**Hand-over note: visit to the hire firm**

They rent out bagging lines to feed mills, seed merchants and salt packers. They want a palletizing robot arm with a sack gripper to send out with each line. Plan for 200 a year.

**What it handles**
- Paper and woven plastic sacks of 20 kg, 300 mm wide, 500 mm long and 110 mm thick. Some hirers have sacks 400 mm wide, so it must be reset on site with hand tools.
- 40 kg on the tool flange, gripper included, at 1,855 mm from the slewing axis.
- 1,200 x 1,000 mm pallets, 150 mm high, stacked to 1.1 m above the floor.
- 400 sacks an hour, two shifts a day. Pick-up and pallets may be spread over 270° round the arm.

**What it must fit**
- It picks from their roller conveyor: 50 mm rollers at 75 mm pitch.
- They own other tools, so the flange must be ISO 9409-1-100-6-M8.
- Sites give 400 V three-phase, 6 kW, and air at 6 bar.
- It bolts to a concrete floor within 700 x 700 mm, passes a 1.2 m gate and weighs at most 800 kg, without its control cabinet.

**How it will be treated**
- Crews change weekly and many have never run a robot. It will be driven into its end stops, and must go back to work after that.
- The air is full of dust, and units are moved by fork truck and hoist.
- If air or power fails, the sack stays held and the arm stays up.
- The gripper gets knocked about most. The firm's own fitter must be able to swap it.

We build machines, not motors or gearboxes. No metal dies will be made for this run, and two fitters with one hoist assemble each unit.

# The design

## What the pallet asks of the arm

With the pallet's centre 1,230 mm from the slewing axis, sack centres lie 880 to 1,618 mm out. The wrist works from about 0.29 m below the shoulder, with the gripper opening just over the pallet, to 0.70 m above it, with a sack passing over a full stack.

At 180°/s and full reach the payload feels 3.14² x 1.855 = 18 m/s², or 1.9 g outward. That loads the gripper more than the sack's weight does.

## Choices that set the layout

| Choice | Taken | Rejected, and why |
|---|---|---|
| Keeping sacks level | Rods, four driven axes | Six axes: two more drives at the wrist, for tilts no sack needs |
| Elbow drive | At the shoulder, through a crank and link | At the elbow: 31 kg of motor and reducer adds 31 x 9.81 x 0.75 = 230 N m to the shoulder |
| Height | 500 mm pedestal, shoulder at 925 | On the floor: the wrist must rise 1,196 above the shoulder; the links give 800 + 148 = 948 |
| Waist drive | Hollow reducer, motor beside it | Motor on the axis: it blocks the cables' way |
| Holding the sack | Fingers underneath | Side clamp: at 2 g and friction 0.3 it needs 20 x 19.6 / 0.6 = 650 N on a soft sack. Suction leaks through woven cloth |

The lower arm is 800 and the forearm 850. At 142° between them they span 1,560; with 115 from waist to shoulder and 180 from wrist to tool, reach is 1,855.

## Three parallelograms, and where they are weak

The crank and the forearm's tail are 235 long. One rod keeps a plate at the elbow level, and a second passes that on to the wrist. The controller holds the arms 30 to 142° apart, so that the crank's linkage never folds flat.

The lower rod works worst with the arm 45° back, where its lever is 184 x sin 21° = 66 mm. Bearing play tilts the sack most there. The rod pins run in spherical roller bearings, whose pressed outer rings take up much of their play, and the elbow and wrist in preloaded taper rollers.

## Torque at each axis

J1 to J3 each have the same 4.5 kW motor: 14.3 N m rated, 43 N m peak. Link masses are budget values.

| Axis | Needs | Has, after losses |
|---|---|---|
| J1 waist | 300 kg m² x 6 rad/s² = 1,800 N m | 120:1; 1,400 rated, 3,600 peak |
| J2 lower arm | 115 kg at 0.75 m and 60 kg at 0.38 m: 1,070 N m static | 121:1; 1,450 rated, 4,000 peak |
| J3 forearm | 62 kg at 0.85 m and 28 kg at 0.3 m: 600 N m, less 100 from the counterweight | As J2 |
| J4 tool | Sack and gripper: about 1.5 kg m² x 30 rad/s² = 45 N m | 63:1; 120 rated, 360 peak |

The shoulder brakes hold 22 x 121 = 2,660 N m, over twice the static load.

The waist reducer's bearings are the tighter limit. They take 4,000 N m of tilt, and payload and links use about 2,000 standing still. The controller must therefore limit lifting at full reach to an estimated 8 rad/s², and to 3.5 while the waist turns at full speed. A larger reducer would lift that limit, but would widen base and turret.

## Surviving the end stops

Rubber buffers stand 1.5 to 1.7° beyond the ranges of J1 to J3. At the waist, a 36 mm steel pin under the turret meets buffers on a lug of the base. The drive's peak gives 3,600 / 0.178 = 20 kN. At 62 mm from the turret's sloping belly that is 1,250 N m on 4,580 mm³, or 273 MPa, which S355 still bears. A runaway bends the pin some 30°. A long screw up its middle would bend too and not unscrew, so the pin is solid and an M8 set screw holds it from the turret's front. The screw's tip has 0.5 mm of room in a hole that lies where the bend neither stretches nor squeezes the steel.

The pin comes out downward, but the base's rim lies 4 mm below. A slanting tip hangs up to 2 mm lower, so it still passes over the rim and the arm can turn to zero. There a recess in the base's front, open at the top and outward, lets the pin drop. Its seat is 47 mm deep: 47 + 2 - 4 = 45, and the recess has 48. A tip bent 30° reaches 81 x sin 30° + 18 x cos 30° = 56 mm to one side, and the recess reaches 65 to either. It leaves 27 mm of iron round the reducer's well. The fitter takes out the set screw, works the bent pin down with a pipe wrench and puts in the spare that goes out with each unit.

## Claws that hold without air

Half the sack's weight and half the press plate's 483 N act at the fingertips, 95 mm from the shaft. The 1.9 g acts 115 mm below it: 340 x 0.095 + 373 x 0.115 = 75 N m on one claw. A 40 mm cylinder on the 52 mm lever gives only 686 x 0.052 = 36 N m. So it draws a toggle 2.7 mm past centre, and the link holds the load at 75 / 0.040 = 1.9 kN, with or without air.

The rubber-faced press plate is meant to stop the sack sliding lengthwise out of the claws: (483 x 0.75 + 679 x 0.3) / 20 = 28 m/s². The 0.75 is for a clean sack. The waist's 18 m/s² needs a friction of about 0.33 at the rubber, to be measured on dusty woven plastic; if it grips less, the waist must turn slower.

The fingers are 10 mm blades at 75 pitch, with 7.5 mm to spare on each side between rollers. Each claw slides 60 mm outward on slotted beams.

## Pieces at 200 a year

| Pieces | Material | Process, and what it asks |
|---|---|---|
| Base, turret, lower arm, crank, drive link, forearm, elbow plate, wrist | Ductile iron | Sand casting and milling: 1.5° draft, core openings, stock on seats |
| Motor flanges | Cast iron | Sand casting, turning |
| Levelling rods | A356 | Sand casting; light, as they ride on the arm |
| Shafts, pins, sleeves, caps | 42CrMo4, C45; S355 for the stop pin | Turning; bearing seats cut together |
| Waist gears | 16MnCr5 | Hobbing, case-hardening, grinding |
| Pedestal | S235 | Sawn tube and laser-cut plate, welded, then faced |
| Counterweights | S235 | Flame-cut plate |
| Covers, hoods | DC01 | Laser, brake |
| Gripper plates, levers, blocks, arms | 6061 | Laser or milling |
| Fingers, press plate | 5052 | Laser; the plate is bent |
| Gripper beams | 6063 | Sawn profile |
| Guide rings, bushes | Acetal | Laser or turning |
| Gaskets, pad, grommets | NBR | Laser |

Motors, reducers, bearings, seals, cylinders and valves are bought.

## Cables through turning joints

A 20 mm trunk hangs in a fixed tube through the waist and twists over 530 mm between its clips. Branches follow the lower arm and forearm. A rotary feed-through under the flange carries air and 24 V to the gripper. The loop at the wrist flexes on an estimated 43 mm radius and is likely to wear first.

## Assembly and service

The waist is built upside down on the bench and stood up. The lower arm, with crank and drive link already in its fork, is lowered between the turret's cheeks, and both shoulder reducers go in from outside. One hoist is enough: it holds the arm while the two fitters lift in each 19 kg reducer by hand. Forearm, counterweight, wrist, upper rod, elbow plate and lower rod follow in that order. The gripper is one unit on four M8 screws, a pilot and a dowel. With its air line pulled, the check valve still keeps the cylinders under pressure, so the valve terminal has a hand vent behind that valve. Its button is sunk in the terminal's side, where a knock can't press it; the fitter presses it with the key for the M8 screws until the hiss stops, before he loosens anything. Greased hubs and main reducers have nipples.

## Check against the brief

| Target | Verdict |
|---|---|
| 40 kg at 1,855 mm | Met in geometry and torque; waist tilt to be tested |
| 20 kg sack | Met: the gripper weighs about 17.5 kg and leaves 22.5. A 25 kg sack is too heavy |
| Sack 300 x 110, reset to 400 wide | Met: 345 x 125, reset to 465 |
| Pallet to 1.1 m | Met: 870 to 1,680 mm out at the bottom, 1,690 at the top. Beside a neighbour the claws open above it, so the sack drops some 140 mm |
| 400 an hour (9 s) | To be tested: two swings of 130° 2.5 s, four lifts 3.8 s, gripping 0.8 s; about 7 s, or 8.7 s with swings of 270°. For two shifts a day, the life of reducers, bearings and cables has yet to be worked out |
| 270° | Met: 320° |
| Conveyor, flange | Flange met; the feed-through comes off for other tools. The conveyor needs about 460 mm clear between its side frames, or 580 at the claws' widest setting, and frames no higher than the rollers: the firm must be asked for both |
| 6 kW | To be tested: the motors total 14 kW but don't all work at their rating together. The waist's run-up alone peaks at 1,800 x 3.14 = 5.7 kW before losses, so the peak with a lift must be worked out first, and the controller must cap it |
| 700 x 700 mm | Met: 532 x 610. The worst anchor pulls 11.5 kN in an 8 kN m stop; floor to be tested |
| 1.2 m gate | Met: 970 over the shoulder motors |
| 800 kg | Not shown: the 725 kg budget leaves only 75; to be summed from the model before release, then weighed |
| Fork truck, hoist | To be tested: it is slung by two M16 eyes and the holes in the turret's wings; forks go under the pedestal's upper rails from the sockets' side or the one opposite, with 360 mm between the legs; gussets bar the front and rear |
| Air or power lost | Met: toggles hold the claws, a check valve keeps the press plate's air, and spring brakes hold the arm |
| Abuse, dust | To be tested; a stop pin bent in a runaway is changed in place |
| New crews | Open: stop buttons and a gate switch are to cut the drives, but the fence and a simple operating program must still be specified |
| Gripper swap | Met: one air line, the hand vent, one plug and four screws |

design.py (build123d, millimetres) builds the pieces and their assembly, and ends with product, the parts list, where each made piece names the folder of its shop programs. Its other words: bodies: what moves as one, the first standing still; joins: how the copies of a body hold; joints: a tree, each at 0 in the pose drawn; stops: copies that meet at the end of a range; loops: pins that close a linkage; couples: gears, screws, belts and cables; order: each copy with the way it comes from, and how far; show: about six seconds of the product at work; stands: false if it is held, hung or bolted down; mounted: what a wall, door or bench holds; yearly: how many are made in a year; spec: the ratings, loads, sizes and flows of such a product; drives: what moves each axis; tools: tool points with their payload; harnesses: wires and cables with their ends, holds and runs, cut to length; tolerances: datums, sizes and fits that matter, by piece. Part 1 of 5:

FILE: design.py
"""Four-axis parallel-link palletizing robot, 40 kg at 1,855 mm, on its pedestal, with a pneumatic sack gripper."""

import math
from collections import namedtuple
from functools import cache

from build123d import *


# ---------------------------------------------------------------- kinds of feature
Eye = namedtuple("Eye", "x y r")  # a circle that an outline wraps; a plain (x, y, r) is a rounded corner
Holes = namedtuple("Holes", "kind face spots d depth head sink", defaults=(0, 0))  # face: the plane of the mouths, z out of the metal
PITCH = {3: 0.5, 4: 0.7, 5: 0.8, 6: 1.0, 8: 1.25, 10: 1.5, 12: 1.75, 14: 2.0, 16: 2.0}
CLEARANCE = {3: 3.4, 4: 4.5, 5: 5.5, 6: 6.6, 8: 9, 10: 11, 12: 13.5, 14: 15.5, 16: 17.5}  # ISO 273, medium
COARSE = {10: 12}  # ISO 273, where a screw passes three parts on a large circle
HEAD = {3: (5.5, 2.5), 4: (7, 3), 5: (8.5, 4), 6: (10, 5), 8: (13, 6), 10: (16, 8), 12: (18, 10), 14: (21, 12), 16: (24, 14)}  # ISO 4762: head, key
COUNTERSINK, BUTTON_HEAD = {5: 11.2, 6: 13.44}, {4: 7.6, 6: 10.5}  # ISO 10642, ISO 7380
DRAFT = 1.5  # of all sand castings
SLOPE = math.tan(math.radians(DRAFT))
LEAD_IN = 0.8  # chamfer at the mouth of each seat
EDGE_BREAK = 0.5  # chamfer on cut edges that a hand meets
PLAY = 0.05  # a spigot is this much under its bore
CLOSE = 0.02  # play of a ground sliding fit
PRESS = 0.04  # a pressed pin, bush or ring is this much over its bore
ON_FLOOR = (Align.CENTER, Align.CENTER, Align.MIN)


def polar(r, angle):
    return (r * math.cos(math.radians(angle)), r * math.sin(math.radians(angle)))


def ring(d, count, start=0.0, centre=(0, 0)):
    return [(centre[0] + x, centre[1] + y) for x, y in (polar(d / 2, start + 360 * k / count) for k in range(count))]


def grid(xs, ys):
    return [(x, y) for x in xs for y in ys]


def both(size):
    return (-size, size)


def heading(start, end):
    span = Vector(end) - Vector(start)
    return math.degrees(math.atan2(span.Y, span.X))


def meet(a, r, b, s):
    """Where links of r from a and of s from b meet, to the right of the line from a to b."""
    span = (Vector(b) - Vector(a)).length
    return Vector(a) + Vector(polar(r, heading(a, b) - math.degrees(math.acos((r ** 2 + span ** 2 - s ** 2) / (2 * r * span)))))


def above(z, x=0.0, y=0.0):
    return Plane((x, y, z), x_dir=(1, 0, 0), z_dir=(0, 0, 1))


def below(z, x=0.0, y=0.0):
    return Plane((x, y, z), x_dir=(1, 0, 0), z_dir=(0, 0, -1))


def facing(way, origin):
    """A face that looks along way; its x is the piece's X, or Y if it looks along X."""
    return Plane(origin, x_dir=(0, 1, 0) if way[0] else (1, 0, 0), z_dir=way)


def tapped(face, spots, d, depth):
    return Holes("tapped", face, spots, d, depth)


def tapped_through(face, spots, d, depth):
    return Holes("tapped through", face, spots, d, depth)


def drilled(face, spots, d, depth):
    return Holes("drilled", face, spots, d, depth)


def blind(face, spots, d, depth):
    return Holes("blind", face, spots, d, depth)


def for_screws(face, spots, d, depth, sink=0, series=CLEARANCE):
    """Clearance holes for cap screws, counterbored sink deep."""
    return Holes("drilled", face, spots, series[d], depth, HEAD[d][0] + (1 if d < 8 else 2) if sink else 0, sink)


def countersunk(face, spots, d, depth):
    return Holes("countersunk", face, spots, CLEARANCE[d], depth, COUNTERSINK[d])


def passage(start, end, d):
    """A grease way from its mouth to its end."""
    return blind(Plane(start, z_dir=Vector(start) - Vector(end)), CENTRE, d, round((Vector(start) - Vector(end)).length))


def radial(r, angle, z, x=0.0):
    """A face on the rim of a hub that stands on x."""
    return Plane(Vector(*polar(r, angle), z) + (x, 0, 0), x_dir=(0, 0, 1), z_dir=(*polar(1, angle), 0))


def bored(face, d, depth, spots=((0, 0),)):
    """An H7 seat with a lead-in."""
    return Holes("bored", face, spots, d, depth)


def ring_seat(face, d, depth, spots=((0, 0),)):
    """A P7 seat for a bearing's outer ring."""
    return bored(face, round(d - PRESS, 2), depth, spots)


def milled(face, d, depth, spots=((0, 0),)):
    return Holes("milled", face, spots, d, depth)


CENTRE = [(0, 0)]

# ---------------------------------------------------------------- axes and links
PEDESTAL_H = 500
SHOULDER_X, SHOULDER_H = -115, 425  # from J1 and from the mounting face
LOWER_ARM_L, FOREARM_L, CRANK_L = 800, 850, 235
ANCHOR = (168, 74)  # shoulder to the lower rod's pin, and elbow to the plate's rear pin
HORN = (-198, 176)  # wrist pivot to the upper rod's pin, and elbow to the plate's front eye
J4_X, FLANGE_DROP = -180, 120  # from the wrist pivot
LEAN, DROOP = 11, 14
J1_RANGE, J4_RANGE = 160, 270
J2_BACK, J2_FORWARD = 45, 70  # from upright
J3_UP, J3_DOWN = 10, 90  # from level
UPPER_ROD_OUT, PLATE_OUT, LOWER_ROD_OUT = 105, 146, 228  # middle planes, from the arm's plane toward the near side
ARMS_SHUT, ARMS_OPEN = 30, 142  # the least and the greatest angle between lower arm and forearm
OVERRUN = 1.5  # degrees from the end of a range to its buffer
Buffer = namedtuple("Buffer", "d stud")
SMALL_BUFFER, LARGE_BUFFER, BUFFER_H, BUFFER_STUD_L = Buffer(40, 8), Buffer(50, 10), 25, 10
ZERO_PIN, J2_ZERO, J3_ZERO = 8, 35, 20  # the axes are mastered with a diamond pin through two reamed holes, or on J4 in line with a rib of the wrist: J1 and J4 at zero, J2 this far back, J3 this far down

Motor = namedtuple("Motor", "flange body corner length cap cap_l spigot circle screw flange_t shaft shaft_l key rotor stack socket_z")
MAIN_MOTOR = Motor(130, 120, 29, 185, 78, 55, 110, 145, 8, 14, 24, 38, (8, 7, 25), 70, 95, 158)
WRIST_MOTOR = Motor(80, 78, 22, 100, 52, 26, 70, 90, 5, 8, 16, 24, (5, 5, 14), 40, 48, 88)
Reducer = namedtuple("Reducer", "output pilot bore body flange flange_from flange_to length circle count screw crank_r sun")
WAIST_REDUCER = Reducer(200, 100, 62, 245, 292, 22, 48, 96, 268, 16, 10, 68, 82)
SHOULDER_REDUCER = Reducer(160, 60, 0, 190, 234, 50, 72, 92, 212, 16, 10, 44, 22)
WRIST_REDUCER = Reducer(92, 32, 0, 108, 134, 8, 29, 44, 121, 8, 6, 26, 20)
WAIST_RATIO, SHOULDER_RATIO, WRIST_RATIO = 33.6, 121, 63
GEAR_MODULE, PINION_TEETH, CENTRE_TEETH, GEAR_W, BACKLASH = 2.5, 24, 86, 20, 0.125  # backlash: of each gear
WAIST_BOLTS = [polar(85, post + turn) for post in (60, 180, 300) for turn in (-24, -8, 8, 24)]
SHOULDER_BOLTS = [polar(59, post + turn) for post in (60, 180, 300) for turn in both(12)]
WRIST_BOLTS = [polar(39, post + turn) for post in (60, 180, 300) for turn in both(12)]
WAIST_INPUT_Z, SHOULDER_MOTOR_Z, WRIST_MOTOR_Z = 106, 135, 70  # from each reducer's output face
CORD, GROOVE = 2, 1.5  # all O-rings are squeezed by a quarter
DOWEL = (12, 24)  # clock the main carriers, and take in shear what a crash asks beyond the screws' friction
DOWEL_PLAY, DOWEL_POSITION = 0.15, 0.05  # the pilot alone centres a carrier; its pin holes have room, and a slip ends within 0.15 degrees
WAIST_DOWEL, SHOULDER_DOWELS = [polar(85, 0)], ring(122, 3)
WAIST_SEAL, SHOULDER_SEAL, CASE_NOSE = (200, 230, 15), (160, 180, 10), 3  # lip seals between case and carrier
OUTLET_ANGLE, OUTLET_D, PLUG = 100, 8, (12, 12)  # old grease leaves each main reducer through its carrier, at the end away from the nipple
WAIST_OUTLET, PLUG_DRILL = polar(57, OUTLET_ANGLE), 10.2
MOTOR_O_RING, WRIST_O_RING, SHOULDER_O_RING, OUTPUT_O_RING, WAIST_O_RING, CARRIER_O_RING = 115, 72, 193, 138, 248, 130


def case_bolts(reducer):
    return ring(reducer.circle, reducer.count, 180 / reducer.count)


def motor_bolts(motor):
    return ring(motor.circle, 4, 45)


# ---------------------------------------------------------------- pedestal
PEDESTAL_W, LEG, RAIL_H, TUBE_WALL, TUBE_R = 520, 80, 60, 5, 8
TOP_T, TOP_HOLE, FOOT_T, FOOT_TOE, ANCHOR_D, GUSSET, GUSSET_T = 20, 330, 10, 45, 18, 90, 8
TOP_STOCK, RAIL_PAD = 2, (110, LEG + 12, 2 * FOOT_T)
LEG_AT = (PEDESTAL_W - LEG) / 2
ANCHOR_SPOT = (0, -(LEG + FOOT_TOE) / 2)
LEG_L, RAIL_L = PEDESTAL_H - TOP_T - FOOT_T, PEDESTAL_W - 2 * LEG

# ---------------------------------------------------------------- base: z from the mounting face
BASE_W, BASE_CORNER, BASE_FOOT_T, BASE_D, BASE_H = 436, 40, 28, 384, 122
BASE_ROOM_D, BASE_ROOM_H, WELL_D, WELL_Z = 278, 72, 256, 104
BASE_RIB_T, BASE_RIB_ANGLES, BASE_RIB_R = 18, (37, 53), 266
PORT_OUT, PORT_W, PORT_H, PORT_Z = 202, 140, 84, 74  # the two framed ports: sockets on the near side, board at the rear
PORT_HOLE_W, PORT_HOLE_H, PORT_HOLE_Z = 108, 56, 62
BASE_BOLT_SPOTS = grid(both(110), both(195)) + grid(both(195), both(110))
BASE_BOLTS = Holes("drilled", above(BASE_FOOT_T), BASE_BOLT_SPOTS, CLEARANCE[16], BASE_FOOT_T, 30, 2)
BASE_CARRIER_BOLTS = for_screws(below(BASE_ROOM_H), WAIST_BOLTS, 12, WELL_Z - BASE_ROOM_H, 12)
BASE_WELL, BASE_PILOT = milled(above(BASE_H), WELL_D, BASE_H - WELL_Z), bored(above(WELL_Z), WAIST_REDUCER.pilot, 6)
TUBE_D, TUBE_BORE, TUBE_FLANGE_D, TUBE_FLANGE_T, TUBE_SEAT_Z, TUBE_L = 60, 52, 92, 6, 78, 190
TUBE_O_RING, TUBE_GROOVE_Z, TUBE_GROOVE_W = round(TUBE_D - 2 * GROOVE), 14, 3
TUBE_SEAT = milled(below(BASE_ROOM_H), TUBE_FLANGE_D + 2, TUBE_SEAT_Z - BASE_ROOM_H)
TUBE_GUIDE = bored(below(TUBE_SEAT_Z), TUBE_D, WELL_Z - TUBE_SEAT_Z)
TUBE_SCREWS = tapped(below(TUBE_SEAT_Z), ring(77, 4, 45), 5, 10)
NEAR_PORT, REAR_PORT = facing((0, -1, 0), (0, -PORT_OUT, PORT_Z)), facing((1, 0, 0), (PORT_OUT, 0, PORT_Z))
PORT_SPOTS = grid(both(62), both(30))
GASKET_T, GASKET_GAP = 1, 0.8  # free, and squeezed under a cover
PORT_SCREWS = [tapped(face, PORT_SPOTS, 5, 10) for face in (NEAR_PORT, REAR_PORT)]
STOP_R, STOP_PIN_D, STOP_LUG = 178, 36, (158, 200, 13, 46)  # J1 stop: radius, pin, and the cast lug (from, to, half width as milled, height)
STOP_Z = BASE_H + STOP_LUG[3] / 2
STOP_RECESS = (155, 65, 48)  # from this far in front of J1 outward, half width, depth: with J1 at zero, a bent stop pin drops into it and comes out
BASE_BUFFERS = [tapped_through(facing((0, s, 0), (STOP_R + 1, s * STOP_LUG[2], STOP_Z)), CENTRE, SMALL_BUFFER.stud, 2 * STOP_LUG[2]) for s in both(1)]  # both ends of one hole
BASE_DOWEL_SPOTS = grid([0], both(190))
BASE_DOWELS, BASE_CARRIER_DOWEL = bored(below(0), DOWEL[0] + PLAY, 14, BASE_DOWEL_SPOTS), bored(above(WELL_Z), DOWEL[0], DOWEL[1] / 2, WAIST_DOWEL)
BASE_OUTLET = [blind(above(WELL_Z), [WAIST_OUTLET], OUTLET_D, 16), passage((*polar(BASE_D / 2 - 2, OUTLET_ANGLE), 89), (*WAIST_OUTLET, 89), PLUG_DRILL)]
FLOOR_D, FLOOR_T, FLOOR_SPOTS = 318, 3, ring(300, 12, 15)  # the plate that shuts the base from below
FLOOR_SEAT = milled(below(0), FLOOR_D + 2, FLOOR_T + GASKET_T + 2.5)
FLOOR_SCREWS, FLOOR_HOLES = tapped(below(FLOOR_SEAT.depth), FLOOR_SPOTS, 4, 9), for_screws(above(FLOOR_T), FLOOR_SPOTS, 4, FLOOR_T)
J1_ZERO_AT = (100, 135)
BASE_ZERO = bored(above(BASE_H), ZERO_PIN, 14, [J1_ZERO_AT])
BUSH_BORE, BUSH_L, BUSH_FLANGE, DUST_PLUG = 46, 30, (66, 4), (15, 58, 20)  # they line the tube's mouths, and a foam ring (free bore, outside, height), squeezed between trunk and tube, shuts it
TRUNK_D, BRANCH_D, TWIG_D = 20, 14, 12  # the harness through the waist, along the arm, and to the waist motor or a claw
BASE_CLIP = tapped(Plane((-24, -90, 44), x_dir=(-1, 0, 0), z_dir=(0, 0, -1)), CENTRE, 6, 12)
EARTH_SEAT, EARTH_LUG_T = milled(below(58, -80, -84), 20, 2), 0.8  # left bare
EARTH_HOLE = tapped(EARTH_SEAT.face.offset(-EARTH_SEAT.depth), CENTRE, 6, 12)
PLATE_T = 4  # connector plate and board cover

# ---------------------------------------------------------------- turret: z from its seat on the waist reducer
TURRET_Z = WELL_Z + WAIST_REDUCER.flange_to
AXIS_Z = SHOULDER_H - TURRET_Z
TURRET_HALF, CHEEK_IN, CHEEK_R, SKIRT_D = 195, 116, 142, 308
BELLY_Z, FLOOR_Z, SILL_Z = 43, 108, 182
BAY_X, BAY_HALF, WING_IN, FLOOR_END, SILL_X = 11, 181, 158, 158, -202  # the room between the cheeks widens for the waist motor
WEB = (-134, -96, 156)  # from, to, top: the web that ties the cheeks together under the shoulder
ANCHOR_AT = (SHOULDER_X + ANCHOR[0], AXIS_Z + ANCHOR[1])
TURRET_LOWER = [(-240, 190, 60), (-224, 86, 70), (-160, BELLY_Z, 30), (128, BELLY_Z, 20), (208, 140, 25), (312, 170, 32), (316, 324, 40)]
TURRET_NEAR = [*TURRET_LOWER, (104, 324, 8), Eye(*ANCHOR_AT, 47), (-22, 394, 40), Eye(SHOULDER_X, AXIS_Z, CHEEK_R)]
TURRET_FAR = [*TURRET_LOWER, (22, 324, 20), Eye(SHOULDER_X, AXIS_Z, CHEEK_R)]
TURRET_EDGE = 12
CHIN_FROM, CHIN_TO, CHIN_SLOPE, CHIN_R = (-226, 250), (-78, 56), 42, 50  # the crease where a cheek turns in toward the waist
WINDOW = (84, 233, 82, 92, 18)  # x, z, width, height, corner
LEDGE, LEDGE_H = [(-16, 177, 3), (141, 177, 10), (141, 310, 3), (131, 310, 3), (131, 185, 4), (-16, 185, 3)], 4  # the rib under and behind the window
WING_HOLE, CABLE_HOLE = (170, 231, 46), (-45, 134, 66, 40)
GROMMET_OVER, GROMMET_T, GROMMET_BORE, GROMMET_SLIT = 2, 12, 13, 0.6  # a slit rubber grommet, squeezed by the cast hole, grips the cables in it
SKIRT_NOTCHES, SKIRT_NOTCH = [(-72, -126, 34), (51, -138, 34)], (22, 7)
WING_FACET = (212, 204, 22)  # behind this x and below this z the wings lean in, by this angle
REDUCER_OUT = 110  # the shoulder reducers' output faces
CASE_SEAT = REDUCER_OUT + SHOULDER_REDUCER.flange_from
J1_MOTOR_AT = polar(GEAR_MODULE * (PINION_TEETH + CENTRE_TEETH) / 2, -54)
GEAR_Z, GEAR_ROOM_Z = 58, 82


def cheek(side, out):
    return facing((0, side, 0), (SHOULDER_X, side * out, AXIS_Z))


CHEEK_RECESS = [milled(cheek(s, TURRET_HALF), SHOULDER_REDUCER.flange + 4, TURRET_HALF - CASE_SEAT) for s in both(1)]
CHEEK_SEAT = [bored(cheek(s, CASE_SEAT), SHOULDER_REDUCER.body, 14) for s in both(1)]
CHEEK_BORE = [milled(cheek(s, CASE_SEAT - 14), SHOULDER_REDUCER.body - 2, CASE_SEAT - 14 - CHEEK_IN + 1) for s in both(1)]
CHEEK_BOLTS = [tapped(cheek(s, CASE_SEAT), case_bolts(SHOULDER_REDUCER), 10, 20) for s in both(1)]
CHEEK_BOLT_ENDS = [drilled(holes.face, holes.spots, 8.5, CASE_SEAT - CHEEK_IN) for holes in CHEEK_BOLTS]
PIN_D, PIN_DEPTH, PIN_SEAT, PIN_BACK_D = 25, 20, 22, 32  # the rod pins are pressed in and drawn tight from behind
ANCHOR_FACE = facing((0, -1, 0), (ANCHOR_AT[0], -(LOWER_ROD_OUT - 22), ANCHOR_AT[1]))
ANCHOR_BORE = bored(ANCHOR_FACE, PIN_D, PIN_SEAT + 2)
SKIRT_SEAT = bored(below(0), WAIST_REDUCER.body, 28)
GEAR_ROOM = milled(below(28), 228, GEAR_ROOM_Z - 28)
GEAR_BEARING_SEAT = bored(below(GEAR_ROOM_Z), 100, 10)  # a sliding fit: the bearing comes in on the gear
TUBE_PASSAGE = milled(below(GEAR_ROOM_Z + 10), 90, 2), milled(below(GEAR_ROOM_Z + 12), 66, FLOOR_Z - GEAR_ROOM_Z - 11)
TUBE_SEAL_SEAT = bored(below(GEAR_ROOM_Z + 12), 80, 8)
SKIRT_BOLTS = tapped(below(0), case_bolts(WAIST_REDUCER), 10, 20)
J1_MOTOR_Z, J1_PAD = FLOOR_Z + 3, MAIN_MOTOR.flange - 2
J1_MOTOR_FACE = above(J1_MOTOR_Z, *J1_MOTOR_AT)
J1_MOTOR_SEAT = bored(J1_MOTOR_FACE, MAIN_MOTOR.spigot, 7)
PINION_ROOM_D, PINION_ROOM_Z = 72, 54  # 7 mm of iron stays round it
J1_MOTOR_BOLTS = tapped(J1_MOTOR_FACE, motor_bolts(MAIN_MOTOR), 8, 14)
STOP_PIN_Z = 90
STOP_PIN_SEAT = milled(below(BELLY_Z, -STOP_R), STOP_PIN_D + 0.2, STOP_PIN_Z - BELLY_Z)
STOP_PIN_POCKET = milled(facing((-1, 0, 0), (-222, 0, 82)), 12, 13)
STOP_PIN_SCREW = tapped_through(STOP_PIN_POCKET.face.offset(-STOP_PIN_POCKET.depth), CENTRE, 8, 14)  # its set screw still comes out when the pin is bent
# The robot is slung at four points: an M16 eye (700 kg) in each cheek, and the two holes in the wings. The near eye comes out once it stands.
EYE_BOLT_SPOTS = grid([-156], both(140))
EYE_BOLT_SEAT, EYE_BOLT_HOLE = milled(above(416), 46, 16, EYE_BOLT_SPOTS), tapped(above(400), EYE_BOLT_SPOTS, 16, 30)


def buffer_seat(link_angle, spot, normal, y=0.0):
    """The turret's face for a buffer that a link at that angle just touches, at a spot of its outline with that outward normal."""
    out, at = Vector(*polar(1, link_angle + normal)), Vector(*spot).rotate(Axis.Z, link_angle)
    at += out * BUFFER_H
    return Plane((SHOULDER_X + at.X, y, AXIS_Z + at.Y), x_dir=(0, 1, 0), z_dir=(-out.X, 0, -out.Y))


# Stops of the shoulder. The lower arm's two noses and the crank's horn come down on the sloping sill; iron lands there catch the arm's legs 3 degrees later.
NOSE_ANGLE, NOSE_R, NOSE_IN, NOSE_LEVER, HORN_R, HORN_LEVER = 47, 153, 30, 133, 137, 114
SILL_ANGLE = 90 + J2_FORWARD + OVERRUN + NOSE_ANGLE
HORN_ANGLE, NOSE_Y, LAND_SPAN = SILL_ANGLE - J3_DOWN - OVERRUN, 45, (44, 110)
LAND = buffer_seat(90 + J2_FORWARD + 3 * OVERRUN, polar(108, 84.5), 84.5).offset(BUFFER_H)
CRANK_BELLY = Vector(135, -54), Vector(340, -98)
FORWARD_BUFFERS = tapped(buffer_seat(SILL_ANGLE, (NOSE_LEVER, 0), 90), grid(both(NOSE_Y), [0]), SMALL_BUFFER.stud, 12)
DOWN_BUFFER, UP_BUFFER, BACK_BUFFER = (tapped(face, CENTRE, LARGE_BUFFER.stud, 12) for face in (
    buffer_seat(SILL_ANGLE, (HORN_LEVER, 0), 90),
    buffer_seat(-J3_UP - OVERRUN, (CRANK_BELLY[0] + CRANK_BELLY[1]) / 2, -90 - (CRANK_BELLY[1] - CRANK_BELLY[0]).get_angle(Vector(1, 0)), 14),
    buffer_seat(90 - J2_BACK - OVERRUN, (205, -8), -90, 80)))
BACK_LUG_Y, BACK_BRIDGE = (54, 108), (20, 135, 284, 320)
GREASE_POCKETS = [milled(facing((0, -1, 0), (7, -TURRET_HALF, 77)), 20, 16), milled(facing((0, -1, 0), (75, -TURRET_HALF, 66)), 15, 2)]  # nipple and vent
GREASE_WAYS = [drilled(pocket.face.offset(-pocket.depth), CENTRE, 5, length) for pocket, length in zip(GREASE_POCKETS, (67, 50))]
WAIST_GREASE = [tapped(passage.face, CENTRE, 6, 10) for passage in GREASE_WAYS]
LEDGE_HOLE = tapped(facing((0, -1, 0), (75, -TURRET_HALF, 166)), CENTRE, 6, 8)
TRUNK_CLIP = tapped(Plane((70, 115, 240), x_dir=(0, 0, -1), z_dir=(0, -1, 0)), CENTRE, 6, 12)  # high on the far wing, so that the trunk has a long rise to twist in
FLOOR_CLIP = tapped(Plane((10, 68, FLOOR_Z), x_dir=(0, -1, 0), z_dir=(0, 0, 1)), CENTRE, 6, 10)
EDGE_CLIP = tapped(Plane((FLOOR_END, -58, 98), x_dir=(0, 0, -1), z_dir=(1, 0, 0)), CENTRE, 6, 12)
WALL_CLIP = tapped_through(Plane((190, WING_IN, 304), x_dir=(2, 0, -1), z_dir=(0, -1, 0)), CENTRE, 6, TURRET_HALF - WING_IN + 1)
CHEEK_CLIP = tapped(Plane((SHOULDER_X, 162, AXIS_Z + CHEEK_R - 162 * SLOPE), x_dir=(-1, -1, SLOPE), z_dir=(0, SLOPE, 1)), CENTRE, 6, 12)
ARM_ZERO_AT, CRANK_ZERO_AT = Vector(132, -8), Vector(228, -54)
WEIGHT_R, WEIGHT_TURN = 348, -11  # the counterweight's seat: radius, and angle from the crank's line
J2_ZERO_AT, J3_ZERO_AT = ARM_ZERO_AT.rotate(Axis.Z, 90 - J2_ZERO), CRANK_ZERO_AT.rotate(Axis.Z, J3_ZERO)
J3_ZERO_WAY = blind(cheek(1, TURRET_HALF), [(J3_ZERO_AT.X, -J3_ZERO_AT.Y)], 12, 100)  # through the far wing and its bridge, to the lug beside the crank
TURRET_ZEROS = [bored(above(FLOOR_Z), ZERO_PIN, FLOOR_Z - BELLY_Z, [J1_ZERO_AT]), bored(cheek(-1, TURRET_HALF), ZERO_PIN, TURRET_HALF - CHEEK_IN + 1, [(J2_ZERO_AT.X, J2_ZERO_AT.Y)]),
                bored(J3_ZERO_WAY.face.offset(-J3_ZERO_WAY.depth), ZERO_PIN, TURRET_HALF - J3_ZERO_WAY.depth - BACK_LUG_Y[0] + 1, J3_ZERO_WAY.spots)]

# ---------------------------------------------------------------- links: X along the link, Z along its pivots toward the near side
EYE_R, EYE_HALF, ROD_HALF, ROD_DEPTH, GROOVE_W, GROOVE_DEPTH = 39, 19, 15, 48, 24, 9
PIN_GAP = 3  # between an eye and the face that carries its pin
THRUST_RING = (30.4, 54, 2.5)  # in that gap, so that a rod can't roll over on its spherical bearings
ROD_BEARING, ROD_SEAL = (20, 47, 18), (30, 42, 7)  # 22204, packed with grease for life behind a lip seal and a cap set in sealant
CAP_D, CAP_T, CAP_SPIGOT, CAP_RECESS, CAP_SPOTS = 66, 7, 9, 40, ring(56, 6, 30)
WASHER_D, WASHER_T, WASHER_SINK_D = 29, 6, 18


def eye_holes(*spots):
    """Bearing seats, seal seats and cap screws of rod eyes."""
    seat = CAP_SPIGOT + ROD_BEARING[2]
    return [ring_seat(above(EYE_HALF), ROD_BEARING[1], seat, spots), bored(above(EYE_HALF - seat), ROD_SEAL[1], 2 * EYE_HALF - seat + 1, spots),
            tapped(above(EYE_HALF), [(x + u, y + v) for x, y in spots for u, v in CAP_SPOTS], 4, 10)]


def pin_holes(front, back, spot):
    """A rod pin's bore from the front, and the counterbore for its washer from the back."""
    return bored(above(front, *spot), PIN_D, PIN_SEAT + 1), milled(below(back, *spot), PIN_BACK_D, front - back - PIN_SEAT)


LOWER_ROD_EYES, PLATE_EYE = eye_holes((0, 0), (LOWER_ARM_L, 0)), eye_holes(HORN)
UPPER_ROD_EYE, UPPER_ROD_PIN = eye_holes((0, 0)), pin_holes(EYE_HALF, -EYE_HALF, (FOREARM_L, 0))

ROOT_R, ROOT_IN, ROOT_GAP_END, ARM_HALF, ARM_TOP_HALF, ARM_WALL = 110, 68, 143, 106, 80, 18
FORK_R, FORK_IN, FORK_OUT, FORK_START = 55, 52, 85, 590
LOWER_ARM_SIDE = [Eye(0, 0, ROOT_R), (140, -10, 110), (725, -10, 40), Eye(LOWER_ARM_L, 0, FORK_R), (745, 94, 120), (170, 94, 400)]
NOSE_SIDE = [(*polar(ROOT_R - 8, NOSE_ANGLE), 3), (125, 45, 10), (165, 45, 10), (165, 90, 4), (*polar(NOSE_R + 3, NOSE_ANGLE), 5)]
LOWER_ARM_ROOM = (110, 630, ARM_WALL - 10, 94 - ARM_WALL)  # from, to, rear, front
LOWER_ARM_HOLES, ARM_HOLE_D, ARM_LIFT_BOSS = [(334, 41), (523, 41)], 38, (194, 41)
# A 61830 steadies the far leg on the crank's hub. Its outer ring slides in its seat, which leaves it 0.04 to 0.10 of radial room; each seat on the shoulder's line
# lies within 0.01 of that line, and the far reducer's screws are tightened last, once both links have been swung by hand.
HUB_BEARING, HUB_BEARING_AT, IN_LINE = (150, 190, 20), 90, 0.02
ARM_PILOT = bored(above(REDUCER_OUT), SHOULDER_REDUCER.pilot, 7)
ARM_BOLTS = tapped(above(REDUCER_OUT), SHOULDER_BOLTS, 14, 25)
ARM_DOWELS = bored(above(REDUCER_OUT), DOWEL[0], DOWEL[1] / 2, SHOULDER_DOWELS)
ARM_OUTLET = [blind(ARM_PILOT.face.offset(-ARM_PILOT.depth), CENTRE, OUTLET_D, 18), passage((*polar(ROOT_R - 2, 96), 86), (0, 0, 86), PLUG_DRILL)]
ARM_RING_SEAT = bored(below(-REDUCER_OUT), HUB_BEARING[1] + CLOSE, REDUCER_OUT - HUB_BEARING_AT + 1)
ARM_RING_BORE = milled(below(1 - HUB_BEARING_AT), 180, HUB_BEARING_AT - ROOT_IN)
ELBOW_D, ELBOW_HEAD_D, ELBOW_HEAD_SPOTS = 60, 94, ring(78, 6, 30)
FORK_BORE = bored(below(-FORK_OUT, LOWER_ARM_L), ELBOW_D, 2 * FORK_OUT + 1)
FORK_SCREWS = tapped(below(-FORK_OUT, LOWER_ARM_L), ELBOW_HEAD_SPOTS, 6, 14)
ARM_TAPER = (ARM_HALF - ARM_TOP_HALF) / LOWER_ARM_L
ARM_ZERO = bored(above(math.ceil(ARM_HALF - ARM_ZERO_AT.X * ARM_TAPER)), ZERO_PIN, 14, [(ARM_ZERO_AT.X, ARM_ZERO_AT.Y)])
ARM_LIFT_HOLE, ARM_TOP_HOLE = tapped(above(ARM_HALF - 3, *ARM_LIFT_BOSS), CENTRE, 8, 12), tapped(above(ARM_TOP_HALF + 3, 712, 30), CENTRE, 6, 10)
FORK_LOCK_AT = (-45, 68, LOWER_ARM_L)
FORK_LOCK = tapped_through(radial(FORK_R - 1.5, *FORK_LOCK_AT), CENTRE, 12, FORK_R - ELBOW_D / 2)  # its screw takes up the last play of the spacer
ARM_CLIPS = [tapped_through(face, CENTRE, 6, ARM_WALL + 1) for face in (Plane((285, 68 * SLOPE - 10, -68), x_dir=(-1, 0, 0), z_dir=(0, -1, -SLOPE)),
                                                                        Plane((570, 44, 570 * ARM_TAPER - ARM_HALF), x_dir=(0, 1, 0), z_dir=(ARM_TAPER, 0, -1)))]

FOREARM_HALF, FOREARM_WALL, HUB_R, HUB_HALF, TIP_R, TIP_HALF = 43, 8, 58, 48, 44, 46
TAIL_R, TAIL_IN, TAIL_HALF, TAIL_GAP_X = 40, 29, 45, 120
FOREARM_SIDE = [Eye(-FOREARM_L, 0, TIP_R), (-760, -29, 300), (-520, 2, 1500), (-95, 14, 40), Eye(0, 0, HUB_R), (90, -22, 80), Eye(CRANK_L, 0, TAIL_R),
                (-10, 128, 200), (-260, 128, 900), (-770, 52, 400)]
FOREARM_ROOM = [(-785, -22, 12), (-520, 11, 1500), (-85, 23, 12), (-45, 60, 40), (45, 60, 40), (85, -8, 10), (150, -8, 10), (150, 58, 10), (-12, 119, 190), (-259, 119, 890), (-785, 41, 12)]
FOREARM_HOLE, FOREARM_SLOT = (-252, 72), (-445, 56, 100, 32, 6)  # slot: x, y, length, width, slope
PANEL, PANEL_SLOPE, PANEL_T = (-642, 28, 240, 62), 8, 1.5
PANEL_FACE = Plane((*PANEL[:2], FOREARM_HALF + 1), x_dir=(*polar(1, PANEL_SLOPE), 0), z_dir=(0, 0, 1))
PANEL_SPOTS = grid(both(110), both(18))
PANEL_SCREWS = tapped_through(PANEL_FACE, PANEL_SPOTS, 4, FOREARM_WALL + 2)
PANEL_WINDOW = (170, 34)
ELBOW_BEARING, PLATE_BACK_BEARING, PLATE_BEARING, WRIST_BEARING = (50, 80, 20), (40, 68, 19), (30, 55, 17), (35, 62, 18)  # 32010, 32008, 32006, 32007
SEAL_ROOM = 11  # from a hub's face to the back of the bearing's cone; the seal's lip looks outward, so that dust stays out and old grease purges past it
CAGE_ROOM = 4  # a taper roller bearing's cage stands out beyond the back of its cup, and the catalogue asks this much room for it


def hub_holes(x, half, bearing):
    """Seats for two taper roller bearings back to back, each with its seal."""
    depth = SEAL_ROOM + bearing[2]
    return [ring_seat(above(half, x), bearing[1], depth), milled(above(half - depth, x), bearing[1] - 9, 2 * (half - depth) + 1), ring_seat(below(-half, x), bearing[1], depth)]


ELBOW_HUB, WRIST_HUB = hub_holes(0, HUB_HALF, ELBOW_BEARING), hub_holes(-FOREARM_L, TIP_HALF, WRIST_BEARING)
HUB_GREASE = [tapped_through(face, CENTRE, 6, 23) for face in (radial(HUB_R, -90, 0), radial(TIP_R, -100, 0, -FOREARM_L))]
# The forearm's underside comes down on a buffer in the lower arm's fork
UNDERSIDE = Vector(*FOREARM_SIDE[3][:2]) - Vector(*FOREARM_SIDE[2][:2])
SHUT_FRAME = Pos(LOWER_ARM_L, 0) * Rot(0, 0, OVERRUN - ARMS_SHUT) * Pos(*FOREARM_SIDE[3][:2]) * Rot(0, 0, UNDERSIDE.get_angle(Vector(1, 0))) * Pos(-62, -BUFFER_H)
SHUT_BUFFER, SHUT_WEB = tapped(Plane(SHUT_FRAME * Rot(-90, 0, 0)), CENTRE, LARGE_BUFFER.stud, 12), (-85, 30, -24, 0)
# A link pin and its sleeve fill the fork's bores, and their turned shoulders guide the link: it touches no cast face.
LINK_PIN_D, LINK_SHOULDER, LINK_HEAD_D, LINK_HEAD_T, LINK_HEAD_SPOTS = 40, 26.2, 66, 4, ring(52, 4, 45)
TAIL_SCREWS = tapped_through(below(-TAIL_HALF, CRANK_L), LINK_HEAD_SPOTS, 5, TAIL_HALF - TAIL_IN)
TAIL_BORES = [bored(face(s * TAIL_HALF, CRANK_L), LINK_PIN_D, 2 * TAIL_HALF + 1) for face, s in ((below, -1), (above, 1))]  # both ends of one bore


def crest_clip(x, y, slope, z=-22):
    """A clip's hole in the forearm's drafted crest, which passes through x, y at the parting."""
    up = Vector(*polar(1, 90 + slope))
    return tapped_through(Plane(Vector(x, y, z) + up * z * SLOPE, x_dir=up * -SLOPE + (0, 0, -1), z_dir=up + (0, 0, -SLOPE)), CENTRE, 6, FOREARM_WALL + 3)


CREST = Vector(*FOREARM_SIDE[-2][:2]), Vector(*FOREARM_SIDE[-1][:2])
CREST_CLIP, CREST_SLOPE = (CREST[0] * 3 + CREST[1]) / 4, (CREST[0] - CREST[1]).get_angle(Vector(1, 0))
FOREARM_CLIPS = [crest_clip(-180, CREST[0].Y, 0), crest_clip(CREST_CLIP.X, CREST_CLIP.Y, CREST_SLOPE),
                 tapped_through(Plane((-545, 64, -FOREARM_HALF), x_dir=(*polar(1, -80), 0), z_dir=(0, 0, -1)), CENTRE, 6, FOREARM_WALL + 1)]

LINK_HALF, LINK_EYE_R, LINK_EYE_HALF = 19, 37, 23
LINK_SEAL, LINK_SEAL_Z, LINK_RING, LINK_RING_Z, CIRCLIP = (30, 50, 7), 13, (30.4, 58, 5), 21, (49.5, 1.75)  # the circlip is DIN 472 47
LINK_PAD = (189, 5)  # as the arms open, this flat of the link meets a buffer on the crank's hub, 6 degrees before the link would meet the fork's floor
DRIVE_LINK_SIDE = [Eye(0, 0, LINK_EYE_R), (130, -82, 200), (600, -96, 400), Eye(LOWER_ARM_L, 0, LINK_EYE_R), (745, 14, 80), (590, -32, 400), (310, -26, 120), (225, LINK_PAD[1], 40), (55, LINK_PAD[1], 60)]
OPEN_FRAME = Pos(CRANK_L, 0) * Rot(0, 0, ARMS_OPEN + OVERRUN) * Pos(*LINK_PAD) * Pos(0, BUFFER_H)
OPEN_BUFFER, OPEN_LUG = tapped(Plane(OPEN_FRAME * Rot(90, 0, 0)), CENTRE, SMALL_BUFFER.stud, 12), (24, 40)  # the lug's half width and its height
LINK_SPOTS = grid((0, LOWER_ARM_L), [0])
LINK_MOUTHS = [[milled(face(s * LINK_EYE_HALF), LINK_RING[1] + 0.2, LINK_EYE_HALF - LINK_RING_Z, LINK_SPOTS), bored(face(s * LINK_RING_Z), LINK_SEAL[1], LINK_RING_Z - LINK_SEAL_Z, LINK_SPOTS)] for face, s in ((above, 1), (below, -1))]
LINK_EYES = [ring_seat(above(LINK_SEAL_Z), ROD_BEARING[1], LINK_SEAL_Z + ROD_BEARING[2] / 2, LINK_SPOTS), milled(above(-ROD_BEARING[2] / 2), ROD_BEARING[1] - 5, 5, LINK_SPOTS)]
LINK_GROOVES = milled(above(ROD_BEARING[2] / 2 + CIRCLIP[1] + 0.1), CIRCLIP[0], CIRCLIP[1] + 0.1, LINK_SPOTS)

CRANK_R, CRANK_HALF, CRANK_FORK_X, CRANK_HOLLOW = 86, 20, CRANK_BELLY[0].X, (76, 88)
WEIGHT_FACE = Plane((*polar(WEIGHT_R, WEIGHT_TURN), 0), x_dir=(0, 0, 1), z_dir=(*polar(1, WEIGHT_TURN), 0))
WEIGHT_SPOTS = grid(both(24), (-9, 17))
CRANK_SIDE = [Eye(0, 0, CRANK_R), (115, -46, 60), (185, -56, 12), (185, 30, 12), (110, 36, 60)]
CRANK_HORN_SIDE = [(*polar(70, HORN_ANGLE - 55), 6), (*polar(HORN_R, HORN_ANGLE - 11), 8), (*polar(HORN_R, HORN_ANGLE), 5), (*polar(56, HORN_ANGLE), 6)]
CRANK_FORK_SIDE = [(CRANK_FORK_X, CRANK_BELLY[0].Y, 14), (CRANK_BELLY[1].X, CRANK_BELLY[1].Y, 7), (352, -36, 7), Eye(CRANK_L, 0, TAIL_R), (CRANK_FORK_X, 39, 14)]
CRANK_GAP = [(125, 85, 0), Eye(CRANK_L, 0, LINK_EYE_R + 6), (400, -34, 0), (400, 85, 0)]
WEIGHT_SIDE, WEIGHT_T, SIDE_WEIGHT_T, WEIGHT_STOCK = [(0, -100, 10), (98, -88, 36), (100, 28, 40), (0, 30, 10)], 100, 100, 3  # the lower edge clears the base's stop lug with the crank's buffer squeezed
SIDE_WEIGHT_SPOTS = [(28, -48), (66, -56)]  # counterbored from both faces, so that a side weight fits either side
SIDE_WEIGHT_HOLES = [for_screws(face(s * SIDE_WEIGHT_T / 2), [(x, s * y) for x, y in SIDE_WEIGHT_SPOTS], 12, SIDE_WEIGHT_T / 2 + 1, 13) for face, s in ((above, 1), (below, -1))]
SIDE_WEIGHT_BOLTS = [tapped(holes.face.offset((WEIGHT_T - SIDE_WEIGHT_T) / 2), holes.spots, 12, 27) for holes in SIDE_WEIGHT_HOLES]
WEIGHT_HOLES = for_screws(Plane((100, 0, 0), x_dir=(0, 0, 1), z_dir=(1, 0, 0)), WEIGHT_SPOTS, 12, 101, 38)
CRANK_ZERO = bored(below(-FOREARM_HALF), ZERO_PIN, 14, [(CRANK_ZERO_AT.X, -CRANK_ZERO_AT.Y)])
CRANK_PILOT = bored(below(-REDUCER_OUT), SHOULDER_REDUCER.pilot, 7)
CRANK_BOLTS = tapped(below(-REDUCER_OUT), SHOULDER_BOLTS, 14, 25)
CRANK_DOWELS = bored(below(-REDUCER_OUT), DOWEL[0], DOWEL[1] / 2, SHOULDER_DOWELS)
CRANK_OUTLET = [blind(CRANK_PILOT.face.offset(-CRANK_PILOT.depth), CENTRE, OUTLET_D, 10), passage((*polar(83, 145), -54), (0, 0, -95), PLUG_DRILL)]
WEIGHT_BOLTS = tapped(WEIGHT_FACE, WEIGHT_SPOTS, 12, 22)

PLATE_HALF, PLATE_HUB_R, PLATE_HUB_BACK, PLATE_HUB_FRONT = 15, 52, -38, 22
PLATE_SIDE = [Eye(0, 0, PLATE_HUB_R - 3), (72, 6, 60), Eye(*ANCHOR, 33), (125, 112, 200), Eye(*HORN, EYE_R - 3), (-135, 92, 200)]
PLATE_OVAL = (-10, 86, 71, 33, -15)  # x, y, half axes, slope
PLATE_BOSS = LOWER_ROD_OUT - EYE_HALF - PIN_GAP - PLATE_OUT
ELBOW_CAP_D, ELBOW_CAP_T, ELBOW_CAP_RECESS, ELBOW_CAP_SPOTS = 80, 14, (44, 14), ring(67, 8)
PLATE_HUB = [ring_seat(above(PLATE_HUB_FRONT), PLATE_BEARING[1], 22), milled(above(0), PLATE_BEARING[1] - 7, 7), tapped(above(PLATE_HUB_FRONT), ELBOW_CAP_SPOTS, 5, 12)]
PLATE_BACK_SEAT = ring_seat(below(PLATE_HUB_BACK), PLATE_BACK_BEARING[1], SEAL_ROOM + PLATE_BACK_BEARING[2])
PLATE_CAGE_ROOM = milled(PLATE_BACK_SEAT.face.offset(-PLATE_BACK_SEAT.depth), 61, CAGE_ROOM)  # a 32008 X takes a housing shoulder of 60 to 62
PLATE_PIN = pin_holes(PLATE_BOSS, -PLATE_HALF, ANCHOR)
PLATE_GREASE_ANGLE = 157.5
PLATE_GREASE = tapped(above(PLATE_HUB_FRONT), [polar(45.5, PLATE_GREASE_ANGLE)], 6, 10)
PLATE_GREASE_WAY = passage((*polar(27, PLATE_GREASE_ANGLE), 16), (*PLATE_GREASE.spots[0], 11), 3)

WRIST_HALF, WRIST_IN, WRIST_BOSS, WRIST_FLOOR, WRIST_UNDER = 80, 50, 83, -38, -78
WRIST_NEAR = [(-256, -72, 10), (-100, -72, 40), Eye(0, 0, 43), (-48, 48, 40), (-160, 140, 40), Eye(*HORN, EYE_R), (-246, 120, 200)]
WRIST_FAR = [(-256, -72, 10), (-100, -72, 40), Eye(0, 0, 43), (-125, -30, 40), (-254, -30, 10)]
WRIST_WINDOW = [(-203, -36, 6), (-136, -36, 10), (-66, 12, 4), (-200, 122, 5)]
WRIST_SHAFT_D, WRIST_NUT_DEPTH = 45, 18
WRIST_HEAD_D, WRIST_HEAD_SPOTS = 72, ring(59, 6, 30)
WRIST_PIVOT = [bored(above(WRIST_BOSS), WRIST_SHAFT_D, 2 * WRIST_BOSS - WRIST_NUT_DEPTH + 0.5), tapped(above(WRIST_BOSS), WRIST_HEAD_SPOTS, 5, 12)]
HORN_PIN = pin_holes(WRIST_BOSS, WRIST_IN, HORN)
WRIST_NUT_ROOM = [bored(below(-WRIST_BOSS), ROD_BEARING[1], WRIST_NUT_DEPTH), tapped(below(-WRIST_BOSS), CAP_SPOTS, 4, 10)]
WRIST_SEAT_FACE = facing((0, -1, 0), (J4_X, WRIST_UNDER, 0))
WRIST_DRIVE_SEAT = [bored(WRIST_SEAT_FACE, WRIST_REDUCER.body, 12), milled(WRIST_SEAT_FACE.offset(-12), WRIST_REDUCER.body - 1, 38), tapped(WRIST_SEAT_FACE, case_bolts(WRIST_REDUCER), 6, 14)]
WRIST_CLIP = tapped(Plane((0, 43 - 58 * SLOPE, -58), x_dir=(0, SLOPE, 1), z_dir=(0, 1, -SLOPE)), CENTRE, 6, 10)
WRIST_LOCK_AT = (-30, -57)
WRIST_LOCK = tapped_through(radial(42, *WRIST_LOCK_AT), CENTRE, 8, 21)  # its screw takes up the last play of the sleeve
WRIST_MARK = (-68, -40, 8, 2)  # from, to, width, height: the rib that J4's zero pin is lined up with
TORQUE_PIN_R, TORQUE_SLOT, TORQUE_LUG = 86, 10.4, (-15, -5)  # one pin in the stator's radial slot, with 3 of room over its head, so that the stator floats
TORQUE_PIN_HOLE = tapped(WRIST_SEAT_FACE, [(TORQUE_PIN_R, 0)], 8, 16)

# ---------------------------------------------------------------- turned pieces of the arm
PIN_COLLAR = PIN_GAP + 2 * EYE_HALF - CAP_SPIGOT - ROD_BEARING[2]
PIN_END = PIN_COLLAR + ROD_BEARING[2] - 0.5
PIN_SCREWS = [tapped(above(PIN_END), CENTRE, 8, 17), tapped(below(-PIN_DEPTH), CENTRE, 8, 17)]
LINK_SLEEVE_L = TAIL_HALF - WASHER_T - ROD_BEARING[2] / 2
LINK_PIN_END = 2 * TAIL_HALF - WASHER_T - 0.5
LINK_PIN_SCREW = tapped(above(LINK_PIN_END), CENTRE, 8, 17)
LINK_HEAD_HOLES = countersunk(below(-LINK_HEAD_T), LINK_HEAD_SPOTS, 5, LINK_HEAD_T)
CAP_HOLES = for_screws(above(CAP_T), CAP_SPOTS, 4, CAP_T, 4)
ELBOW_CAP_HOLES = for_screws(above(ELBOW_CAP_T), ELBOW_CAP_SPOTS, 5, ELBOW_CAP_T, 6)

NUT_THREAD, NUT_PITCH, NUT_D, NUT_T, RELIEF_D, RELIEF_W, THREAD_L = 25, 1.5, 38, 7, 22.5, 4, 10.5  # locknut KM5
NUT_COLLAR, TAB_WASHER, TAB_SLOT = (25.1, 42, 5), (32, 42, 1.25), (5, 2.5, 9.5)  # the collar spans the thread's relief; the MB5 washer's tab lies in a slot (width, depth, length)
NUT_END = RELIEF_W + THREAD_L - 0.5  # a shaft ends this far beyond what its collar presses
ELBOW_HEAD_T, WRIST_HEAD_T = 12, 10
ELBOW_NUT_OUT = PLATE_OUT + PLATE_BEARING[2]
WRIST_NUT_OUT = WRIST_BOSS - WRIST_NUT_DEPTH + 0.5
ELBOW_SHAFT_L, WRIST_SHAFT_L = FORK_OUT + ELBOW_NUT_OUT + NUT_END, WRIST_BOSS + WRIST_NUT_OUT + NUT_END
ELBOW_HEAD_HOLES = for_screws(below(-ELBOW_HEAD_T), ELBOW_HEAD_SPOTS, 6, ELBOW_HEAD_T, 4)
WRIST_HEAD_HOLES = for_screws(below(-WRIST_HEAD_T), WRIST_HEAD_SPOTS, 5, WRIST_HEAD_T, 4.5)
ELBOW_SEAL, PLATE_SEAL, WRIST_SEAL, TUBE_SEAL = (60, 80, 8), (50, 68, 8), (45, 62, 8), (60, 80, 8)
SPACER_D, ELBOW_STEP = 100, 100  # the elbow shaft keeps its full size to this far out
MOTOR_FLANGE_H, MOTOR_FLANGE_RIM, CASE_SPIGOT = SHOULDER_MOTOR_Z - SHOULDER_REDUCER.flange_to, 17, 180
MOTOR_FLANGE_CONE, MOTOR_FLANGE_ROOM = (180, 170), (160, 28)  # the lower rod clears the cone until 76 degrees forward
MOTOR_FLANGE_BOLTS = for_screws(above(MOTOR_FLANGE_RIM), case_bolts(SHOULDER_REDUCER), 10, MOTOR_FLANGE_RIM, 9, COARSE)
MOTOR_FLANGE_SCREWS = tapped(above(MOTOR_FLANGE_H), motor_bolts(MAIN_MOTOR), 8, 14)
MOTOR_FLANGE_GREASE = [drilled(above(MOTOR_FLANGE_H), grid(both(76), [0]), 5, MOTOR_FLANGE_H - MOTOR_FLANGE_ROOM[1]), tapped(above(MOTOR_FLANGE_H), grid(both(76), [0]), 6, 10)]
GEAR_BEARING, GEAR_BORE = (80, 100, 10), 70  # 61816
GEAR_SPOTS, GEAR_FLANGE_D = ring(112, 6), 128  # the screws' heads pass the bearing, which is pressed onto the gear beforehand
GEAR_JOURNAL, HUB_JOURNAL = GEAR_BEARING[0] + 0.02, HUB_BEARING[0] + 0.03  # m5
GEAR_HOLES = for_screws(above(GEAR_W), GEAR_SPOTS, 6, GEAR_W, 8)
PINION_FROM, PINION_W = 8, GEAR_W + 2
PINION_L = J1_MOTOR_Z - PINION_FROM - GEAR_Z + 1
TUBE_HOLES = for_screws(below(0), TUBE_SCREWS.spots, 5, TUBE_FLANGE_T)
TOOL_D, TOOL_RECESS, TOOL_SPOTS, TOOL_DOWEL = 125, 63, ring(100, 6), [polar(50, 90)]  # ISO 9409-1-100-6-M8
TOOL_T = FLANGE_DROP + WRIST_UNDER - WRIST_REDUCER.flange_to
TOOL_BOLTS = for_screws(below(0), WRIST_BOLTS, 6, TOOL_T, 7)
TOOL_HOLES = [tapped_through(below(0), TOOL_SPOTS, 8, TOOL_T), bored(below(0, *TOOL_DOWEL[0]), 8, TOOL_T + 1)]
TOOL_ZERO = bored(radial(TOOL_D / 2, -90, TOOL_T / 2), ZERO_PIN, 10)
# The stop pin bears the drive's peak, 20 kN, unharmed. From about 45 kN it bends, and takes a runaway's 1.6 kJ in some 30 degrees of bend; it is then renewed.
STOP_PIN_L = 116
STOP_PIN_DIMPLE = milled(facing((-1, 0, 0), (-STOP_PIN_D / 2 - 1, 0, STOP_PIN_L + STOP_PIN_SCREW.face.origin.Z - STOP_PIN_Z)), 9, 4)  # for the set screw's tip

# ---------------------------------------------------------------- hoods, sockets and board
FAN, FAN_T, FAN_SPOTS, FAN_Z, FAN_POST = 60, 25, grid(both(25), both(25)), 110, 40
HOOD_W, HOOD_H, HOOD_T, HOOD_BEND, HOOD_FROM, HOOD_TO, HOOD_END_H, HOOD_GAP = 80, 68, 1.5, 1.5, -85, 75, 64, 0.5
HOOD_SLOTS = [(-16, 30), (-8, 46), (0, 52), (8, 46), (16, 30)]  # place, length
FAN_SOCKET_AT, FAN_SOCKET, FAN_SOCKET_BACK, FAN_SOCKET_FRONT = (0, -64), (10, 0.75), 12, 9  # hood and fan come off as one, with an M8 plug of their own
Socket = namedtuple("Socket", "x thread flange")
POWER_SOCKET, SIGNAL_SOCKET, AIR_SOCKET = Socket(-27, 40, 48), Socket(15.5, 27, 34), Socket(43, 12, 17)
SOCKET_Y = PORT_HOLE_Z - PORT_Z
BOARD_W, BOARD_H, BOARD_T, BOARD_X, BOARD_POST, BOARD_SPOTS = 80, 48, 1.6, -10, 8, grid(both(35), both(19))
BOARD_POSTS = tapped_through(below(0), [(BOARD_X + x, -SOCKET_Y + y) for x, y in BOARD_SPOTS], 3, PLATE_T)
BATTERY_BOX, BATTERY_EAR_T, BATTERY_LEAD = (96, 38, 34), 4, (42, SOCKET_Y)
BATTERY_SCREWS = tapped_through(above(PLATE_T), grid([0], (SOCKET_Y + 24, SOCKET_Y - 24)), 4, PLATE_T)

# ---------------------------------------------------------------- gripper: z down from the tool flange, x across the sack
# As drawn it takes sacks to 345 wide and 125 thick; each claw slides up to 60 further out along the beams' slots.
SWIVEL_H, SWIVEL_PILOT = 78, 84
GRIPPER_SPOTS = [polar(50, angle) for angle in (30, 150, 210, 330)]  # a key reaches them past the press plate
BRIDGE, BRIDGE_Z = (148, 280, 10), -SWIVEL_H
BEAM, BEAM_L, BEAM_Y = 40, 500, 120  # 40 x 40 profile with slots of 8
END_CAP_T, END_CAP_PEG = 3, (6.6, 12)  # stock caps cover the sawn ends
BEAM_Z = BRIDGE_Z - BRIDGE[2] - BEAM / 2
BEAM_SLOT = [(20, -4.5), (19.5, -4), (15.5, -4), (15.5, -10), (13, -10), (7.5, -4.5), (7.5, 4.5), (13, 10), (15.5, 10), (15.5, 4), (19.5, 4), (20, 4.5), (20, 18), (18, 20)]
BEAM_BORE, BEAM_HOLLOW = 6.8, [(11.5, 11.5), (18, 11.5), (18, 18), (11.5, 18)]
CROSS_T, CLAW_X, CLAW_DROP = 15, 145, 23
CROSS_Z = BEAM_Z - BEAM / 2 - CROSS_T
CLAW_Z = CROSS_Z - CLAW_DROP
AirCylinder = namedtuple("AirCylinder", "bore stroke size length pitch rod_out")
CLAW_CYLINDER, PRESS_CYLINDER = AirCylinder(40, 40, 54.5, 85, 38, 32), AirCylinder(32, 50, 47, 94, 32.5, 15)  # ISO 21287, with extended rods
CYLINDER_SPOTS = {cylinder: grid(both(cylinder.pitch / 2), both(cylinder.pitch / 2)) for cylinder in (CLAW_CYLINDER, PRESS_CYLINDER)}
CLEVIS_L, CLEVIS_GAP, ROD_NUT_T = 60, 10, 5
TRUNNION, TRUNNION_CORNER = (60, CLAW_CYLINDER.size, 18), 4
TRUNNION_HOLES = [milled(above(TRUNNION[2]), 24, TRUNNION[2] + 1), for_screws(above(TRUNNION[2]), CYLINDER_SPOTS[CLAW_CYLINDER], 6, TRUNNION[2], 7)]
TRUNNION_PINS = [tapped_through(facing((s, 0, 0), (s * TRUNNION[0] / 2, 0, TRUNNION[2] / 2)), CENTRE, 8, 19) for s in both(1)]
# A claw's drive, measured outward and upward from its shaft. The cylinder draws the knee of a toggle 2.7 past centre, where the sack's load only presses
# the piston on its end cap. Turning the rod in its clevis sets that place
ROCKER_AT, TRUNNION_AT, LEVER_AT, ROCKER_L, TOGGLE_L, TOGGLE_PIN = (-5, 80), (103, 54), (51.5, -8.5), 33, 72, 10
KNEE_REACH = CLAW_CYLINDER.rod_out + ROD_NUT_T + CLEVIS_L - TRUNNION[2] / 2
KNEE_OPEN = meet(ROCKER_AT, ROCKER_L, TRUNNION_AT, KNEE_REACH + CLAW_CYLINDER.stroke)
LEVER_OPEN = meet((0, 0), Vector(LEVER_AT).length, KNEE_OPEN, TOGGLE_L)
CLAW_SWING = heading((0, 0), LEVER_OPEN) - heading((0, 0), LEVER_AT)
CLAW_BUSH, PIVOT_BUSH, TOGGLE_BUSH, GUIDE_BUSH = (20, 23, 10), (10, 12, 12), (10, 12, 8), (12, 14, 15)  # ISO 3547: shaft, seat, length
CLAW_SHAFT_D, CLAW_HUB_T, SWING_Y = CLAW_BUSH[0], 20, 142
CLAW_SHAFT_HALF, CLAW_JOURNAL_D = SWING_Y + CLAW_HUB_T + 0.2, CLAW_SHAFT_D - PLAY  # the end washers seat on the shaft, and are only keepers
CLAW_SHAFT_SCREWS = [tapped(above(CLAW_SHAFT_HALF), CENTRE, 8, 17), tapped(below(-CLAW_SHAFT_HALF), CENTRE, 8, 17)]
# Two levers and two swing arms share a claw's torque, 45 N m each at most. Each hub is slit and clamped on the shaft, which holds 54 N m; its key clocks it and backs the clamp.
CLAW_KEY, LEVER_KEY = (6, 6, 25), (6, 6, 50)
CLAW_KEYS = [(-SWING_Y - 6, CLAW_KEY), (0, LEVER_KEY), (SWING_Y + 6, CLAW_KEY)]
SLIT, CLAMP_X, CLAMP_SEAT, SWING_HUB_R, LEVER_HALF = 2, -16, 10, 26, 17


def clamp_holes(half):
    """Counterbore, clearance hole and thread of the screw across the slit of a hub that reaches this far to either side."""
    level = lambda y: facing((0, -1, 0), (CLAMP_X, y, 0))
    return [milled(level(-half), HEAD[6][0] + 1, half - CLAMP_SEAT), for_screws(level(-CLAMP_SEAT), CENTRE, 6, CLAMP_SEAT - SLIT / 2), tapped_through(level(-CLAMP_SEAT), CENTRE, 6, CLAMP_SEAT + half)]


BAR_X, BAR_T, BAR_TOP, BAR_H = 36, 8, -72, 54
SWING_SIDE = [Eye(0, 0, SWING_HUB_R), (BAR_X, -30, 22), (BAR_X, -112, 0), (55, -112, 4), (66, -62, 60), (68, -2, 26)]
HUB_BORE, SWING_CLAMP = bored(above(CLAW_HUB_T / 2), CLAW_SHAFT_D, CLAW_HUB_T + 1), clamp_holes(SWING_HUB_R)
SWING_SCREWS = tapped(facing((-1, 0, 0), (BAR_X, 0, 0)), grid((-80, -98), [0]), 6, 15)
LEVER_SIDE = [(-24, -LEVER_HALF, 2), (10, -LEVER_HALF, 0), Eye(*LEVER_AT, 11), (6, LEVER_HALF, 20), (-24, LEVER_HALF, 2)]
LEVER_BORE, LEVER_CLAMP = bored(above(CLAW_HUB_T / 2, *LEVER_AT), TOGGLE_PIN, CLAW_HUB_T + 1), clamp_holes(LEVER_HALF)
LEVER_SPAN = CLEVIS_GAP + 2 * CLAW_HUB_T
CLAW_RING = (CLAW_SHAFT_D + 0.4, 32, (TRUNNION[0] - LEVER_SPAN) / 2)
TOGGLE_SIDE, TOGGLE_T = [Eye(0, 0, 11), (38, -21, 40), Eye(TOGGLE_L, 0, 11), (40, -2, 30)], CLEVIS_GAP - 0.4  # it dips under the clevis's throat
